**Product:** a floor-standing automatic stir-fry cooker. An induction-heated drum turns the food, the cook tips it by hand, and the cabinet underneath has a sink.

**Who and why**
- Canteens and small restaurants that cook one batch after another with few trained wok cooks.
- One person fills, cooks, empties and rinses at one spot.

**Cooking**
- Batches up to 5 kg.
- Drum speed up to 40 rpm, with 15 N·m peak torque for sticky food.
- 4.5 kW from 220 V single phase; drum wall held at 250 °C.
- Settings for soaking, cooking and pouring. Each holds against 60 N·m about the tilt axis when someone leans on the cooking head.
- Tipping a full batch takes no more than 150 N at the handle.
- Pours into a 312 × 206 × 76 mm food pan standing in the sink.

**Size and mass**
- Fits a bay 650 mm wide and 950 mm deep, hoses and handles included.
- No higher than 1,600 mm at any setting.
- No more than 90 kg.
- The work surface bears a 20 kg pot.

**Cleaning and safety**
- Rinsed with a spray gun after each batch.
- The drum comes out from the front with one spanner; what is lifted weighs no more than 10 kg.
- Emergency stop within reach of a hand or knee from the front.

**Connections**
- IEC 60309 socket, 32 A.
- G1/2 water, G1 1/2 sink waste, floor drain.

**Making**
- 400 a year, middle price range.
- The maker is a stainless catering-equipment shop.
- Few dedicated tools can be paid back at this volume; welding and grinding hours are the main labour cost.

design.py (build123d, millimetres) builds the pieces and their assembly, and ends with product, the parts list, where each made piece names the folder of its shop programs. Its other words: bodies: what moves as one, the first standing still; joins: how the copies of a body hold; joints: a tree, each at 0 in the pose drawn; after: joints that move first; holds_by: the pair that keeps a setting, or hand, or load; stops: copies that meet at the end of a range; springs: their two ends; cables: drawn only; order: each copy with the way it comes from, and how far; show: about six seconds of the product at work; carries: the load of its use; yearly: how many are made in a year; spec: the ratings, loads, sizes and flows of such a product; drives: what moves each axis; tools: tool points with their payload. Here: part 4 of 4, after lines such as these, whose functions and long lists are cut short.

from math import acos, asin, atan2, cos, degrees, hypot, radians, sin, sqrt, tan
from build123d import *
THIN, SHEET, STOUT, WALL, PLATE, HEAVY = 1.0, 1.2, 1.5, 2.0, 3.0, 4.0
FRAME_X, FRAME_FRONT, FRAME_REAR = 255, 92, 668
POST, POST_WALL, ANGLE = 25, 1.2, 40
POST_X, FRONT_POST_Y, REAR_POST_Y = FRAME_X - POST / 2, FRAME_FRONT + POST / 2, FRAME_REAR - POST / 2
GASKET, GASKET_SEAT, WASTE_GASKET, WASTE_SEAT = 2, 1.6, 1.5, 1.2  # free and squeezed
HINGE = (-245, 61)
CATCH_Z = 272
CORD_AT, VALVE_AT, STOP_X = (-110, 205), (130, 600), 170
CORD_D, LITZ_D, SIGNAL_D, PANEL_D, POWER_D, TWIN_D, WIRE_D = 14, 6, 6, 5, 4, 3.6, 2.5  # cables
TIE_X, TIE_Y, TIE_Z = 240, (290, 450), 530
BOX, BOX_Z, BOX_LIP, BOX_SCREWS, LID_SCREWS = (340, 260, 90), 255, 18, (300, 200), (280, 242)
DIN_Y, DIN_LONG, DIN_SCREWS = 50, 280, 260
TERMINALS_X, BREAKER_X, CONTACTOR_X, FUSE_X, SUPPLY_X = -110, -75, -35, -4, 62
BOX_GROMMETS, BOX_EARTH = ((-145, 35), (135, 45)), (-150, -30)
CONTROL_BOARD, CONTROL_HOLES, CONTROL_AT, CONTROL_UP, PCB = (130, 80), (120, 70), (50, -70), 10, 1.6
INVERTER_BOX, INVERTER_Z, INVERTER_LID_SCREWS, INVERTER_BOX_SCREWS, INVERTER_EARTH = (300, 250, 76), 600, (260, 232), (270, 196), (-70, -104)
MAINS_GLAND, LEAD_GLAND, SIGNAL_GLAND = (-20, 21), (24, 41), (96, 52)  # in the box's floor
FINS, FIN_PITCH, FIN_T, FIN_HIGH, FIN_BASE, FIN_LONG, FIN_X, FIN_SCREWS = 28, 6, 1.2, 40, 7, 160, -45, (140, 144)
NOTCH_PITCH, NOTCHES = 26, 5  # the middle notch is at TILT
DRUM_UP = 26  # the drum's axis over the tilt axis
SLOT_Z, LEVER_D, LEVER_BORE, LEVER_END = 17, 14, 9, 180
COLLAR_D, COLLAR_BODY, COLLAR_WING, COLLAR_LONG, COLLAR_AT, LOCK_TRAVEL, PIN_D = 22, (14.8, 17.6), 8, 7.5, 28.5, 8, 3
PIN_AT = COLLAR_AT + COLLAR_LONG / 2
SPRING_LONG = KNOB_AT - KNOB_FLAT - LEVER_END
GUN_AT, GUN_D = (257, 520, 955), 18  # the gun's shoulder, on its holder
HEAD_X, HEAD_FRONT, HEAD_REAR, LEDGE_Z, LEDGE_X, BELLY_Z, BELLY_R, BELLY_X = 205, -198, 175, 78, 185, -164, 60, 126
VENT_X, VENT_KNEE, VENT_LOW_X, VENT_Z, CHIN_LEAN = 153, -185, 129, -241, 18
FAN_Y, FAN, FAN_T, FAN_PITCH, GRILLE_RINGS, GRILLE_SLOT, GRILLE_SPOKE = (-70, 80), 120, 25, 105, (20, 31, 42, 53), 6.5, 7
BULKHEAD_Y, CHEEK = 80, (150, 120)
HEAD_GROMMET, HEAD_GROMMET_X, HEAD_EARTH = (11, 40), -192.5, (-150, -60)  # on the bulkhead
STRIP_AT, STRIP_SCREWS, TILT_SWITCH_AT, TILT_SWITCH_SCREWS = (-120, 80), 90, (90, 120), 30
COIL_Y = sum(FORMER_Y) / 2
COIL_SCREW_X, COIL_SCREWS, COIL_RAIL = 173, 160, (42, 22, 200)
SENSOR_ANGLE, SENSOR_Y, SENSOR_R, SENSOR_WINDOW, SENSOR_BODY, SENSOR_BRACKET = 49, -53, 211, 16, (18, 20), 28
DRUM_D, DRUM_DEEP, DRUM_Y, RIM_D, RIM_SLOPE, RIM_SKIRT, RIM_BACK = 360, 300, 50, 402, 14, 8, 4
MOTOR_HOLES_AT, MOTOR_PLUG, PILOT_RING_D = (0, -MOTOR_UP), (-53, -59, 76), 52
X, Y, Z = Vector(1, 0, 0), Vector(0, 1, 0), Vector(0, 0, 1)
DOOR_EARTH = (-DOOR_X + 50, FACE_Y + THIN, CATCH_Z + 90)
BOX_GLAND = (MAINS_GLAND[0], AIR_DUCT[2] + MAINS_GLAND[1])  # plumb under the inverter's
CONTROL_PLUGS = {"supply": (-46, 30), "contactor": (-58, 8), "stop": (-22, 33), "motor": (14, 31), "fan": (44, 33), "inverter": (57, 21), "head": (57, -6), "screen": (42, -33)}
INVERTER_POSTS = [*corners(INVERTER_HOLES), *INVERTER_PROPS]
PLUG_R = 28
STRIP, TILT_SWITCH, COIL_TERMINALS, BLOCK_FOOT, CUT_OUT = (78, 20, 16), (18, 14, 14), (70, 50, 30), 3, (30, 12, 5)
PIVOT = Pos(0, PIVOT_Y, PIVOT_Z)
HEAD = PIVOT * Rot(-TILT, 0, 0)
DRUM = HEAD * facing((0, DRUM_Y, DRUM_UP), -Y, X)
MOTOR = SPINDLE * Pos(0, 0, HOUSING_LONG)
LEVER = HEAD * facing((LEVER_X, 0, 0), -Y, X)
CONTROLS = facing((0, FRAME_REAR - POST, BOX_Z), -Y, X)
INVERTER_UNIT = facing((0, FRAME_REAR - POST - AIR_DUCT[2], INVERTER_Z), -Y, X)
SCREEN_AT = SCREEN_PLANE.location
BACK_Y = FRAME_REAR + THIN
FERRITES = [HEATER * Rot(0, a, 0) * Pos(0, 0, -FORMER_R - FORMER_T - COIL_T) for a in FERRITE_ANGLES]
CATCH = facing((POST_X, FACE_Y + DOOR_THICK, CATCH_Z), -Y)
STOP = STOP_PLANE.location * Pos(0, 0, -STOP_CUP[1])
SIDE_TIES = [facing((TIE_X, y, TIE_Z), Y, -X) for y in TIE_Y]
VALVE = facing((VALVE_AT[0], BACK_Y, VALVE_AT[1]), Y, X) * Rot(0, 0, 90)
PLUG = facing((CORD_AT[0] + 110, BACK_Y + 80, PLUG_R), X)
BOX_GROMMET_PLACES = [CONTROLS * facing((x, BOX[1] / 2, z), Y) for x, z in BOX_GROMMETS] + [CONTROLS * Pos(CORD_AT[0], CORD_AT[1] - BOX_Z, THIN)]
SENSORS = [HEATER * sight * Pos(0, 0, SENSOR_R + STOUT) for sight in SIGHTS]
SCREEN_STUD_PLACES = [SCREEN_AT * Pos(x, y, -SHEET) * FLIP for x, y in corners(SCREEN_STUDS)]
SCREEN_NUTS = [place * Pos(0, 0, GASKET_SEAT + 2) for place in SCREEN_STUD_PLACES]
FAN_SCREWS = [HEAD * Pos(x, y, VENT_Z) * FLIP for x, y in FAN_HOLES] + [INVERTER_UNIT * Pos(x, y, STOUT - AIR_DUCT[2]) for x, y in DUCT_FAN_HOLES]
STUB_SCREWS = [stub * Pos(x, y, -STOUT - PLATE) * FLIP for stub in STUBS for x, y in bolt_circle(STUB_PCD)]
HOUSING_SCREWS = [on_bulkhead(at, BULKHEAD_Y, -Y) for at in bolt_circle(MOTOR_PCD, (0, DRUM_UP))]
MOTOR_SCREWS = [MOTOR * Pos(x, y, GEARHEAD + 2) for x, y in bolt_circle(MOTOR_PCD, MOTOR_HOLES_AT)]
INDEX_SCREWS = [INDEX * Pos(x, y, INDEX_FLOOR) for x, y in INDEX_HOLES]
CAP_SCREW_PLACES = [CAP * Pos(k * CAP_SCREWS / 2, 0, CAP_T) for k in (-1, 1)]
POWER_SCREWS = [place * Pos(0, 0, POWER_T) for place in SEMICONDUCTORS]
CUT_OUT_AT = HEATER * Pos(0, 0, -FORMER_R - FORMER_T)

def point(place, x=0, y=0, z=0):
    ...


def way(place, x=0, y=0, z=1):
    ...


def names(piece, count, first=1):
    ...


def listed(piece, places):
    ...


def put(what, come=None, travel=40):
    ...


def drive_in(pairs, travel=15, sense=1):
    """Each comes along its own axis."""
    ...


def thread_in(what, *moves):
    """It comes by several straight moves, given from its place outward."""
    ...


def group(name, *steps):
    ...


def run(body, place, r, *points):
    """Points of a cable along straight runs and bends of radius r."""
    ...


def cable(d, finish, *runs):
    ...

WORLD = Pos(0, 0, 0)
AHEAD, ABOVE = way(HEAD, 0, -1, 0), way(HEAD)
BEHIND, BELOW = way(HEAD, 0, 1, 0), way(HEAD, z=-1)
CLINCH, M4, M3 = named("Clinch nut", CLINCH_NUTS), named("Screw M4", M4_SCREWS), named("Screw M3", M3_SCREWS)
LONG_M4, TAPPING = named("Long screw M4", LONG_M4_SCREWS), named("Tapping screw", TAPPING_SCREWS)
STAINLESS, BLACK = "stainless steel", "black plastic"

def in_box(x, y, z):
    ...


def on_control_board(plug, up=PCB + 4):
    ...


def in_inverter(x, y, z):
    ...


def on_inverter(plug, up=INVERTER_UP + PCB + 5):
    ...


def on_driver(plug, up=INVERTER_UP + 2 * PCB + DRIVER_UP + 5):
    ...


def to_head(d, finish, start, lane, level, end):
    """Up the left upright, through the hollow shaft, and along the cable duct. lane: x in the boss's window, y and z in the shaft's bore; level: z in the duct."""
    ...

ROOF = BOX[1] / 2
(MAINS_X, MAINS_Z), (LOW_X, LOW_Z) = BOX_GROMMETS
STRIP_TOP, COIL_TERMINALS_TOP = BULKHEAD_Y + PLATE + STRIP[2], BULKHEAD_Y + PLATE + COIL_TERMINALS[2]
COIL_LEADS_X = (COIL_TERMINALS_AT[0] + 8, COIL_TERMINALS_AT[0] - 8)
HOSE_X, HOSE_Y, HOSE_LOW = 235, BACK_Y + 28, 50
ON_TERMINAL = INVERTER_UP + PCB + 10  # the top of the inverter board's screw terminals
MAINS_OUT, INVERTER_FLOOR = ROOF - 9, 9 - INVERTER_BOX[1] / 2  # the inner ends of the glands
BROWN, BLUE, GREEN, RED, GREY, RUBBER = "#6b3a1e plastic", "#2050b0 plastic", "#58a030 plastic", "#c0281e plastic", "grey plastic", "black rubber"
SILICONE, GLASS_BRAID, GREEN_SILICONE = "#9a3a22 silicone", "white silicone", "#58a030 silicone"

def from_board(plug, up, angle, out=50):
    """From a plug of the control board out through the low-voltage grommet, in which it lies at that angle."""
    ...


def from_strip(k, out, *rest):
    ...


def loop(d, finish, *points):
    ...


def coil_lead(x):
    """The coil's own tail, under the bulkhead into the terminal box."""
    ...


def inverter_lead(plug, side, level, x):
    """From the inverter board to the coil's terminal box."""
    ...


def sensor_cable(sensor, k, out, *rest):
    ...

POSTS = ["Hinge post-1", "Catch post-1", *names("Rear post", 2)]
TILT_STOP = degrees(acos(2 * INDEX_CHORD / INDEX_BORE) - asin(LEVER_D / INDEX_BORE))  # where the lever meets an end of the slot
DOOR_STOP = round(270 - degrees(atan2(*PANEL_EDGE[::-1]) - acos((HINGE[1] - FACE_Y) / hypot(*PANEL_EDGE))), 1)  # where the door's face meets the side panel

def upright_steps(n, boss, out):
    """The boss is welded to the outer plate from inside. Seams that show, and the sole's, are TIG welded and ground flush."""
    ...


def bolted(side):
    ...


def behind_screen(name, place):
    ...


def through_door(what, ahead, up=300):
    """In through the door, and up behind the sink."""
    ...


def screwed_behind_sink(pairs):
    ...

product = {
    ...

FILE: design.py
    "joints": [
        {"name": "lock", "type": "slide", "on": "head", "moves": "lock", "at": point(LEVER, z=PIN_AT), "axis": BEHIND, "range": [0, LOCK_TRAVEL]},
        # Notches: 76 above level for soaking, 50 and 24 for cooking, level, and 28 below level, where lip and rim pour into the pan in the sink.
        {"name": "tilt", "type": "hinge", "on": "cabinet", "moves": "head", "at": point(PIVOT), "axis": [-1, 0, 0], "range": [round(-TILT_STOP, 1), round(TILT_STOP, 1)],
         "after": {"lock": LOCK_TRAVEL}, "holds_by": ["Lock collar-1", "Index drum-1"]},
        {"name": "spin", "type": "hinge", "on": "head", "moves": "drum", "at": point(DRUM), "axis": BEHIND},  # clockwise, as the cook sees it
        {"name": "door", "type": "hinge", "on": "cabinet", "moves": "door", "at": [*HINGE, CATCH_Z], "axis": [0, 0, -1], "range": [0, DOOR_STOP], "holds_by": "hand"}],  # shut, the magnet holds it
    "stops": [
        *[{"joint": "lock", "at": at, "between": ["Lock pin-1", "Lever tube-1"]} for at in (0, LOCK_TRAVEL)],
        *[{"joint": "tilt", "at": round(k * TILT_STOP, 1), "between": ["Lever tube-1", "Index drum-1"]} for k in (-1, 1)],
        {"joint": "door", "at": 0, "between": ["Door-1", "Door magnet-1"]},
        {"joint": "door", "at": DOOR_STOP, "between": ["Door-1", "Side panel-1"]}],
    "springs": [{"copy": "Lock spring-1", "from": ["head", point(LEVER, z=LEVER_END)], "to": ["lock", point(LEVER, z=LEVER_END + SPRING_LONG)]}],
    # 60 W at 3000 rpm is 0.19 N m; through 75:1 at 66% that is 9.4 N m at 40 rpm, and 15 at the driver's limit of 5.3 A
    "drives": [{"joint": "spin", "by": ["Gearmotor-1", "Gearmotor shaft-1"], "rated": 9.4, "peak": 15, "speed": 240}],
    "tools": [{"on": "Drum-1", "at": point(DRUM, 0, -150, DRUM_DEEP / 3), "payload_kg": 5}],
    "carries": [{"on": ["Drum-1"], "newtons": 50}],
    # Mains, 220 V 21 A: plug, cord 3 x 4 mm2, terminals, 32 A breaker, contactor, and a sheathed cable 3 x 4 mm2 between glands to the inverter box. No mains enters the head.
    # Coil, 46 A at 25 kHz: two litz leads of 10 mm2, in silicone and glass braid, from the inverter to the coil's terminal box.
    # 15 V 0.33 A, from the module on the inverter board, to the driver board, with the signals of thermistor and tank current; a twisted pair goes back to each gate.
    # Earth, 4 mm2: terminals to the studs of control box, inverter box and bulkhead, and on to the frame; a thin flexible lead bonds the door.
    # 24 V 6.3 A, from the power supply behind the breaker and a 2 A fuse, to the control board, which makes its own 5 V.
    #   Gearmotor, 3.3 A and 5.3 A at its peak: three-phase bridge on the control board; phases and Hall sensors in the motor cable.
    #   Stop button: in the 24 V line to that bridge and to the contactor's coil, by the stop cable; it cuts drum and heat, and the fans run on.
    #   Brake relay: its coil is on the same line; when that drops, its resting contacts join the motor's phases through resistors on the control board, which keep the current under 5.3 A.
    #   Contactor's coil, 0.13 A, in series with the cut-outs of coil and drum, and three fans, 0.5 A: a switch each on the control board.
    #   The head's fans, heat sensor, tilt switch, the coil's thermistor and both cut-outs: head cable and terminal strip. The inverter's control and its fan: a cable each.
    #   Touchscreen, 0.17 A: serial port of the control board, by the screen cable.
    # What enters the head bears 180 C, and is lined, ducted or tied all the way; its plugs are crimped on after it is drawn in.
    "cables": [
        cable(CORD_D, RUBBER, run("cabinet", WORLD, 44, point(PLUG), (CORD_AT[0], BACK_Y + 80, PLUG_R), (CORD_AT[0], BACK_Y + 80, CORD_AT[1]), in_box(TERMINALS_X, CORD_AT[1] - BOX_Z, 34),
                              in_box(TERMINALS_X, DIN_Y - 28, 34))),
        *[loop(POWER_D, colour, (TERMINALS_X + a, DIN_Y + 28, z), (TERMINALS_X + a, 112, z), (BREAKER_X + b, 112, z), (BREAKER_X + b, DIN_Y + 43, z)) for colour, a, b, z in ((BROWN, 0, -9, 32), (BLUE, 10, 9, 22))],
        *[loop(POWER_D, colour, (BREAKER_X + a, DIN_Y - 43, z), (BREAKER_X + a, -12, z), (CONTACTOR_X + a, -12, z), (CONTACTOR_X + a, DIN_Y - 43, z)) for colour, a, z in ((BROWN, -9, 32), (BLUE, 9, 22))],
        *[loop(POWER_D, colour, (BREAKER_X + a, DIN_Y - 43, z), (BREAKER_X + a, -20, z), (FUSE_X + a / 2, -20, z), (FUSE_X + a / 2, DIN_Y - 43, z)) for colour, a, z in ((BROWN, -9, 38), (BLUE, 9, 28))],
        *[loop(WIRE_D, colour, (FUSE_X + a, DIN_Y + 43, z), (FUSE_X + a, 110, z), (SUPPLY_X - 38 + a, 110, z), (SUPPLY_X - 38 + a, DIN_Y + 45, z)) for colour, a, z in ((BROWN, -4.5, 34), (BLUE, 4.5, 28))],
        loop(POWER_D, GREEN, (TERMINALS_X - 10, DIN_Y - 28, 22), (TERMINALS_X - 10, 5, 22), (BOX_EARTH[0], BOX_EARTH[1] + 20, 8), (BOX_EARTH[0], BOX_EARTH[1] + 2.5, 8)),
        *[loop(WIRE_D, colour, (SUPPLY_X + x, DIN_Y - 45, 34), (SUPPLY_X + x, -25, 34), (CONTROL_AT[0] + CONTROL_PLUGS["supply"][0] + dx, CONTROL_AT[1] + CONTROL_PLUGS["supply"][1], 34),
               (CONTROL_AT[0] + CONTROL_PLUGS["supply"][0] + dx, CONTROL_AT[1] + CONTROL_PLUGS["supply"][1], CONTROL_UP + PCB + 9)) for colour, x, dx in ((BLACK, 3, -2.5), (RED, 13, 2.5))],
        cable(TWIN_D, GREY, run("cabinet", WORLD, 11, on_control_board("contactor"), on_control_board("contactor", 32), in_box(CONTACTOR_X, -45, 42), in_box(CONTACTOR_X, DIN_Y - 43, 42))),
        *[loop(POWER_D, colour, (CONTACTOR_X + a, DIN_Y + 43, 42), (CONTACTOR_X + a, 106, 42), (BOX_GLAND[0] + a / 3, 106, BOX_GLAND[1] - 2), (BOX_GLAND[0] + a / 3, MAINS_OUT, BOX_GLAND[1] - 2))
          for colour, a in ((BROWN, -9), (BLUE, 9))],
        loop(POWER_D, GREEN, (TERMINALS_X - 10, DIN_Y + 28, 36), (TERMINALS_X - 10, 100, 36), (TERMINALS_X, 106, BOX_GLAND[1] + 4), (BOX_GLAND[0], 106, BOX_GLAND[1] + 4), (BOX_GLAND[0], MAINS_OUT, BOX_GLAND[1] + 4)),
        cable(CORD_D, RUBBER, run("cabinet", WORLD, 44, in_box(BOX_GLAND[0], MAINS_OUT, BOX_GLAND[1]), in_inverter(MAINS_GLAND[0], INVERTER_FLOOR, MAINS_GLAND[1]))),
        *[cable(POWER_D, colour, run("cabinet", WORLD, 12.4, in_inverter(MAINS_GLAND[0] + dx, INVERTER_FLOOR, MAINS_GLAND[1] + 2), in_inverter(MAINS_GLAND[0] + dx, -102, MAINS_GLAND[1] + 2),
                                     in_inverter(MAINS_GLAND[0] + 2 * dx, -100, up), on_inverter(plug, up), on_inverter(plug, ON_TERMINAL))) for colour, dx, plug, up in ((BROWN, 3, "live", 56), (BLUE, -3, "neutral", 50))],
        cable(POWER_D, GREEN, run("cabinet", INVERTER_UNIT, 12.4, (MAINS_GLAND[0], INVERTER_FLOOR, MAINS_GLAND[1] - 4), (MAINS_GLAND[0], -102, MAINS_GLAND[1] - 4), (-50, INVERTER_EARTH[1], 9),
                                  (INVERTER_EARTH[0] + 2.5, INVERTER_EARTH[1], 9))),
        inverter_lead("coil a", -1, 16, COIL_LEADS_X[0]),
        inverter_lead("coil b", 1, 9.8, COIL_LEADS_X[1]),
        *[coil_lead(x) for x in COIL_LEADS_X],
        to_head(POWER_D, GREEN_SILICONE, [in_box(TERMINALS_X - 10, DIN_Y + 28, 22), in_box(TERMINALS_X - 10, 104, 22), in_box(MAINS_X + 4, 104, MAINS_Z + 4), in_box(MAINS_X + 4, ROOF + 30, MAINS_Z + 4)],
                (-228.2, 0, -3.5), -10, [(HEAD_EARTH[0], 112, HEAD_EARTH[1]), (HEAD_EARTH[0], BULKHEAD_Y + PLATE + 12, HEAD_EARTH[1])]),
        to_head(SIGNAL_D, SILICONE, [*from_board("motor", 40, 240), (-190, 622, 435)], (-229.4, 6, 0.5), -4.5,
                [(-80, 118, 10), (MOTOR_PLUG[0], 140, DRUM_UP - MOTOR_PLUG[1]), point(HEAD.inverse() * MOTOR, *MOTOR_PLUG)]),
        to_head(SIGNAL_D, SILICONE, [*from_board("head", 40, 300, 60), (-170, 622, 445), (-235, 590, 470), (-240, 500, 560)], (-229.4, -6, 0.5), -16,
                [(STRIP_AT[0], 145, STRIP_AT[1] - 34), (STRIP_AT[0], STRIP_TOP, STRIP_AT[1] - 34)]),
        cable(PANEL_D, GREY, run("cabinet", WORLD, 16, *from_board("screen", 48, 0), (TIE_X, 500, TIE_Z - 2.7), (TIE_X, 220, TIE_Z - 2.7), (190, 125, 560),
                                 point(SCREEN_AT, 40, -20, -70), point(SCREEN_AT, 40, -20, -SHEET - GASKET_SEAT - 16))),
        cable(PANEL_D, RUBBER, run("cabinet", WORLD, 16, *from_board("stop", 66, 60, 65), (TIE_X, 500, TIE_Z + 2.7), (TIE_X, 230, TIE_Z + 2.7), point(STOP, z=-75), point(STOP, z=-45))),
        cable(PANEL_D, GREY, run("cabinet", WORLD, 16, *from_board("inverter", 58, 120, 25), in_inverter(SIGNAL_GLAND[0], -170, SIGNAL_GLAND[1]), on_driver("control", SIGNAL_GLAND[1]), on_driver("control"))),
        *[cable(POWER_D, colour, run("cabinet", WORLD, 12.4, on_inverter(plug), on_inverter(plug, up), on_driver(plug, up), on_driver(plug))) for colour, plug, up in ((RED, "high", 62), (BLUE, "low", 56), (GREY, "link", 50))],
        cable(TWIN_D, RED, run("cabinet", WORLD, 11.5, *from_board("fan", 48, 180, 75), (185, 620, 480), (185, 620, 570), (185, 655, 570), (FIN_X + FAN / 2, 655, 570))),
        cable(POWER_D, GREEN, run("cabinet", WORLD, 12.4, in_box(BOX_EARTH[0] - 2.5, BOX_EARTH[1], 8), in_box(BOX_EARTH[0] - 17, BOX_EARTH[1], 8),
                                  in_box(MAINS_X - 5, 100, MAINS_Z + 7), in_box(MAINS_X - 5, ROOF + 25, MAINS_Z + 7), (-215, 480, 430), (POST - FRAME_X + 8, 200, CATCH_Z),
                                  (POST - FRAME_X + 8, FRONT_POST_Y + 2.5, CATCH_Z))),
        cable(WIRE_D, GREEN, [["cabinet", [POST - FRAME_X + 8, FRONT_POST_Y - 2.5, CATCH_Z], [0, -1, 0]], ["cabinet", [HINGE[0] + 3, HINGE[1] + 3, CATCH_Z + 35], [0, 0, 1]], ["door", [*HINGE, CATCH_Z + 65], [0, 0, 1]],
                              ["door", [DOOR_EARTH[0] - 2.5, DOOR_EARTH[1] + 8, DOOR_EARTH[2]], [1, 0, 0]]]),
        sensor_cable(SENSORS[0], -1.25, 155),
        sensor_cable(SENSORS[1], 1.25, 167, (STRIP_AT[0], 167, BELLY_Z + 24)),
        cable(TWIN_D, GREY, from_strip(2.5, 130, (TILT_SWITCH_AT[0], 130, TILT_SWITCH_AT[1]), (TILT_SWITCH_AT[0], BULKHEAD_Y + PLATE + TILT_SWITCH[2], TILT_SWITCH_AT[1]))),
        *[cable(TWIN_D, RED, from_strip(k, out, (x, out, -205), (-90, y, VENT_Z + 20), (-FAN / 2, y, VENT_Z + 20))) for k, out, x, y in ((0.5, 163, -118, FAN_Y[0]), (-0.5, 159, -112, FAN_Y[1]))],
        cable(TWIN_D, GLASS_BRAID, from_strip(-2, 151, (-116, 151, -195), (-60, COIL_Y, -195), (0, COIL_Y, -195), point(HEAD.inverse() * CUT_OUT_AT, z=-CUT_OUT[2]))),
        # The spray gun's metal hose, which carries water, is 1.5 m long and hangs in a loop behind the cabinet
        cable(13, "chrome", run("cabinet", WORLD, 45, (GUN_AT[0], GUN_AT[1], GUN_AT[2] - 72), (GUN_AT[0], GUN_AT[1], GUN_AT[2] - 92), (322, 610, 745), (300, HOSE_Y, 600), (HOSE_X, HOSE_Y, 450),
                                (HOSE_X, HOSE_Y, HOSE_LOW), (VALVE_AT[0], HOSE_Y, HOSE_LOW), point(VALVE, 32, 0, 28)))],
    "order": [
        *put("Floor-1"), *put(POSTS, Z), *put(names("Box rail", 4), Y), *put([*names("Cross rail", 2), "Left angle-1", "Right angle-1"], Z, 60), *put(names("Bearer", 2), -Z), *put("Earth stud-4", X),
        *put(["Hinge plate-1", *names("Leg plate", 3), *names("Leg", 4)], -Z), *put("Pivot clinch nut-1", -Z, 10), *put("Side panel-1", -X), *put("Side panel-2", X),
        *group("rail", put("Front rail-1"), put("Pivot clinch nut-2", Z, 10)), *put("@rail", -Y, 60),
        *group("fascia", put("Fascia-1"), drive_in(listed("Screen stud", SCREEN_STUD_PLACES)), drive_in([("Stop cup-1", STOP)], 25)), *put("@fascia", -Y, 80),
        *put("Left apron-1", -X), *put("Right apron-1", X),
        *group("top", put("Worktop-1"), put(["Drip tray-1", "Sink-1"], -Z, 60)), *put("@top", Z, 160), *put(names("Foot", 4), -Z),
        *[step for name, place in listed("Screen washer", SCREEN_STUD_PLACES) for step in behind_screen(name, place)],
        *[step for name in ("Screen gasket-1", "Touchscreen-1") for step in thread_in(name, way(SCREEN_AT, z=-22), Y * 45, Z * -85, Y * 90, Z * -140, Y * 600)],
        *[step for name, place in listed("Screen nut", SCREEN_NUTS) for step in behind_screen(name, place)],
        *put(["Waste washer-1", "Waste-1"], Z, 160), *put("Waste nut-1", -Z, 60),
        *drive_in([("Stop button-1", STOP)], 80), *thread_in("Stop button nut-1", way(STOP, z=-45), Y * 70, Z * -155, Y * 600),
        *[step for name, place in listed("Side cable tie", SIDE_TIES) for step in thread_in(name, way(place, 50, 0, 0), Z * -80, Y * 450)], *put(["Earth washer-4", "Earth nut-4"], X, 20),
        *group("control board", put("Control board-1"), put("Brake relay-1", -Y, 20)),
        *group("controls", put("Control box-1"), drive_in([("Earth stud-1", CONTROLS)]), drive_in(CLINCH["Control box-1"], 6), put(names("Control standoff", 4), Y, 15),
               drive_in(listed("Box grommet", BOX_GROMMET_PLACES)), put("Cord gland-2", Z), put("Gland nut-2", -Z, 12), put("Mounting rail-1", -Y, 100), drive_in(M4["rail"]),
               put(["Mains terminals-1", "Breaker-1", "Contactor-1", "Supply fuse-1", "Power supply-1"], -Y, 100), put("@control board", -Y, 100), drive_in(M3["board"]), put(["Earth washer-1", "Earth nut-1"], -Y, 20)),
        *group("air duct", put("Air duct-1"), drive_in(CLINCH["Air duct-1"], 6), put("Fan-3", Y), drive_in(listed("Fan screw", FAN_SCREWS)[8:])),
        *group("boards", put("Inverter board-1"), put(names("Driver spacer", 4), -Y), drive_in(M3["spacers"]), put("Driver board-1", -Y), drive_in(M3["driver"])),
        *group("inverter", put("Inverter box-1"), put(["Inverter earth stud-1", *names("Inverter standoff", len(INVERTER_POSTS))], Y, 15), drive_in(CLINCH["Inverter box-1"], 6),
               put(["Cord gland-3", "Lead gland-1", "Signal gland-1"], -Z), put([*names("Gland nut", 2, 3), "Signal gland nut-1"], Z, 12), put("Heat sink-1", Y), drive_in(LONG_M4["heat sink"]),
               put(["Insulating pad-1", "Bridge rectifier-1", *names("IGBT", 2), "Thermistor-1", "@boards"], -Y, 90), drive_in(M4["inverter"] + listed("Heat sink screw", POWER_SCREWS)),
               put(["Earth washer-5", "Earth nut-5"], -Y, 20)),
        *group("spindle", put("Spindle-1"), [{"put": ["Bearing inner ring-2", "Bearing outer ring-2"], "from": AHEAD, "travel": 90}], put(["Inner spacer-1", "Outer spacer-1"], AHEAD, 80),
               [{"put": ["Bearing inner ring-1", "Bearing outer ring-1"], "from": AHEAD, "travel": 60}], put("Spindle circlip-1", AHEAD, 45)),
        *group("spindle unit", put("Bearing housing-1"), put("@spindle", BEHIND, 130), put(["Housing circlip-1", "Pilot ring-1"], BEHIND, 50), put("Shaft seal-1", AHEAD, 45),
               put("Drive pin-1", X)),
        *group("gearmotor", [{"put": ["Gearmotor-1", "Gearmotor shaft-1"]}], put("Motor key-1", X, 10)),
        *group("vent", put("Vented box-1"), put(names("Cover lug", 2, 5), ABOVE, 90), drive_in(CLINCH["Vented box-1"] + CLINCH["Cover lug-5"] + CLINCH["Cover lug-6"], 6),
               put(names("Fan", 2), ABOVE, 90), drive_in(listed("Fan screw", FAN_SCREWS)[:8])),
        *group("heater", put("Coil former-1"), put(["Induction coil-1", "Coil cut-out-1", *names("Ferrite bar", len(FERRITES))], BELOW, 60), put("Mica mat-1", ABOVE, 100)),
        *group("cheek", put("Cheek-2"), put(names("Duct stud", 2), -X, 15)),
        *group("hoop", put("Hoop-2"), put(names("Cover lug", 2, 7), BELOW), drive_in(CLINCH["Cover lug-7"] + CLINCH["Cover lug-8"], 6)),
        *group("rear", put("Rear cover-1"), put(["Louvre plate-2", "Motor cover-1"], BEHIND), put("Motor cover side-1", -X), put("Motor cover side-2", X)),
        *[step for n, shell, cheek, out in ((1, "Right shell-1", "Cheek-1", X), (2, "Left shell-1", "@cheek", -X)) for step in group(
            f"shell {n}", put(shell), put([cheek, f"Coil rail-{n}", f"Sensor bracket-{n}", *names("Cover lug", 2, 5 - 2 * n)], -out, 90),
            drive_in(CLINCH[f"Coil rail-{n}"] + CLINCH[f"Cover lug-{5 - 2 * n}"] + CLINCH[f"Cover lug-{6 - 2 * n}"], 6))],
        *group("right upright", upright_steps(1, "Lock boss-1", X), put("Gun holder-1", X)),
        *group("left upright", upright_steps(2, "Cable boss-1", -X), thread_in("Boss liner-1", Z * 23.5, X * -40)),
        *group("drum", put("Drum-1"), put(["Backing disc-1", "Drum hub-1"], BEHIND), put("Drum rim-1", AHEAD), put("Comb-1", AHEAD, 260)),

        *group("head", put("Bulkhead-1"), put("Earth stud-2", BEHIND), drive_in(CLINCH["Bulkhead-1"], 6), put("@shell 1", X, 100), put("@shell 2", -X, 100),
               put(["Front plate-1", "Front collar-1"], AHEAD), put(["Hoop-1", "@hoop"], ABOVE), put(["Lock shaft-1", "Thrust washer-1"], X, 70), put("Cable shaft-1", -X),
               *[thread_in(name, way(place, z=60), way(HEAD, z=300)) for name, place in listed("Shaft washer", STUB_SCREWS) + listed("Shaft screw", STUB_SCREWS)],
               *[thread_in(name, X * 40, way(HEAD, z=300)) for name in ("Shaft liner-1", "Cable duct-1", *names("Duct nut", 2))],
               *[thread_in(name, way(place, z=15), way(HEAD, 0, COIL_RAIL[2] / 2 + SENSOR_BODY[0] - SENSOR_Y, 0), way(place, z=-130), way(HEAD, 0, -300, 0)) for name, place in zip(("Heat sensor-1", "Drum cut-out-1"), SENSORS)],
               *[thread_in(name, way(place, z=-110), way(HEAD, 0, -300, 0)) for name, place in listed("Sensor nut", SENSORS)],
               put("@vent", BEHIND, 400), drive_in(M4["vent"]), thread_in("@heater", way(HEAD, z=20), way(HEAD, 0, 12, 0), way(HEAD, z=420)), drive_in(LONG_M4["coil"]),
               put("@spindle unit", BEHIND, 130), drive_in(listed("Housing screw", HOUSING_SCREWS)),
               put(["Coil terminal box-1", "Terminal strip-1", "Tilt switch-1", "Head grommet-1", "Head cable tie-1", "Earth washer-2", "Earth nut-2"], BEHIND, 120), drive_in(LONG_M4["switches"]),
               put("@gearmotor", BEHIND, 50), drive_in(listed("Motor screw", MOTOR_SCREWS), 75),
               put("Hood-1", ABOVE), drive_in(M4["hood"]), put("@rear", BEHIND, 130), drive_in(M4["rear"])),
        *put("@right upright", Z), *bolted(1), *put("@head", -X, 70), *put("@left upright", -X), *bolted(-1),
        *put("Duct liner-1", -Z, 60), *thread_in("Cabinet cable tie-1", Z * -130, X * 30, Y * 300),
        *through_door("@air duct", 100), *screwed_behind_sink(TAPPING["air duct"]), *through_door("@inverter", 100), *screwed_behind_sink(M4["inverter box"]),
        *through_door("Inverter lid-1", 80), *screwed_behind_sink(M4["inverter lid"]),
        *put("@controls", -Y, 700), *drive_in(TAPPING["box"]), *put("Control lid-1", -Y, 650), *drive_in(M4["lid"]),
        *put("Index drum-1", X), *drive_in(listed("Index screw", INDEX_SCREWS), 35),
        *group("lever", put("Lever tube-1"), put("Lock collar-1", BEHIND, 55), put("Push rod-1", AHEAD, 170), put("Lock pin-1", X, 25), put(["Grip-1", "Lock spring-1", "Knob-1"], AHEAD, 150)),
        *put("@lever", AHEAD, 60), *put(["Hub cover-1", "Hub screw-1"], X, 25), *put("Pivot cap-1", -X), *drive_in(listed("Cap screw", CAP_SCREW_PLACES)),
        *put(["@drum", "Nut seal-1", "Drum nut-1"], AHEAD, 320),
        *put("Drain pipe-1", -Z, 560), *thread_in("Hose clip-1", X * 100, Z * -250, Y * -400),
        *group("door", put("Door-1"), put("Earth stud-3", Y), put("Door handle-1", -Y), drive_in(M3["handle"]), put("Door bush-1", -Z), put("Door bush-2", Z), put(["Earth washer-3", "Earth nut-3"], Y)),
        *drive_in([("Door magnet-1", CATCH), ("Magnet screw-1", CATCH)]), *put("@door", -Y, 60),
        *put("Pivot screw-1", -Z), *thread_in("Pivot screw-2", Z * 110, X * 40, Y * 650),
        *group("back", put("Back panel-1"), put(["Louvre plate-1", "Cord gland-1", "Water valve-1"], Y), put(["Gland nut-1", "Valve nut-1"], -Y)), *thread_in("@back", Y * 13, Z * -45, Y * 60), *drive_in(TAPPING["back"]),
        *put("Mains plug-1", Z), *thread_in("Spray gun-1", Z * 13, Y * -120), *put("Food pan-1", Z)],
    "show": [
        {"move": {"lock": LOCK_TRAVEL}, "seconds": 0.3},
        {"move": {"tilt": NOTCH_PITCH}, "seconds": 0.7},
        {"move": {"lock": 0}, "seconds": 0.2},
        {"move": {"spin": 540}, "seconds": 2.3, "steady": True},
        {"move": {"lock": LOCK_TRAVEL}, "seconds": 0.3},
        {"move": {"tilt": -2 * NOTCH_PITCH, "spin": 720}, "seconds": 1.6},
        {"move": {"spin": 900}, "seconds": 0.8, "steady": True},
        {"move": {"tilt": 0, "spin": 1080}, "seconds": 1.4},
        {"move": {"lock": 0}, "seconds": 0.2}],
    "spec": {
        "grams": 76000,
        "volts": 220, "watts": 4500, "hot": {"Drum-1": 250},
        "loads": [{"joint": "tilt", "newton_metres": 60}, {"joint": "spin", "newton_metres": 15}]},
}
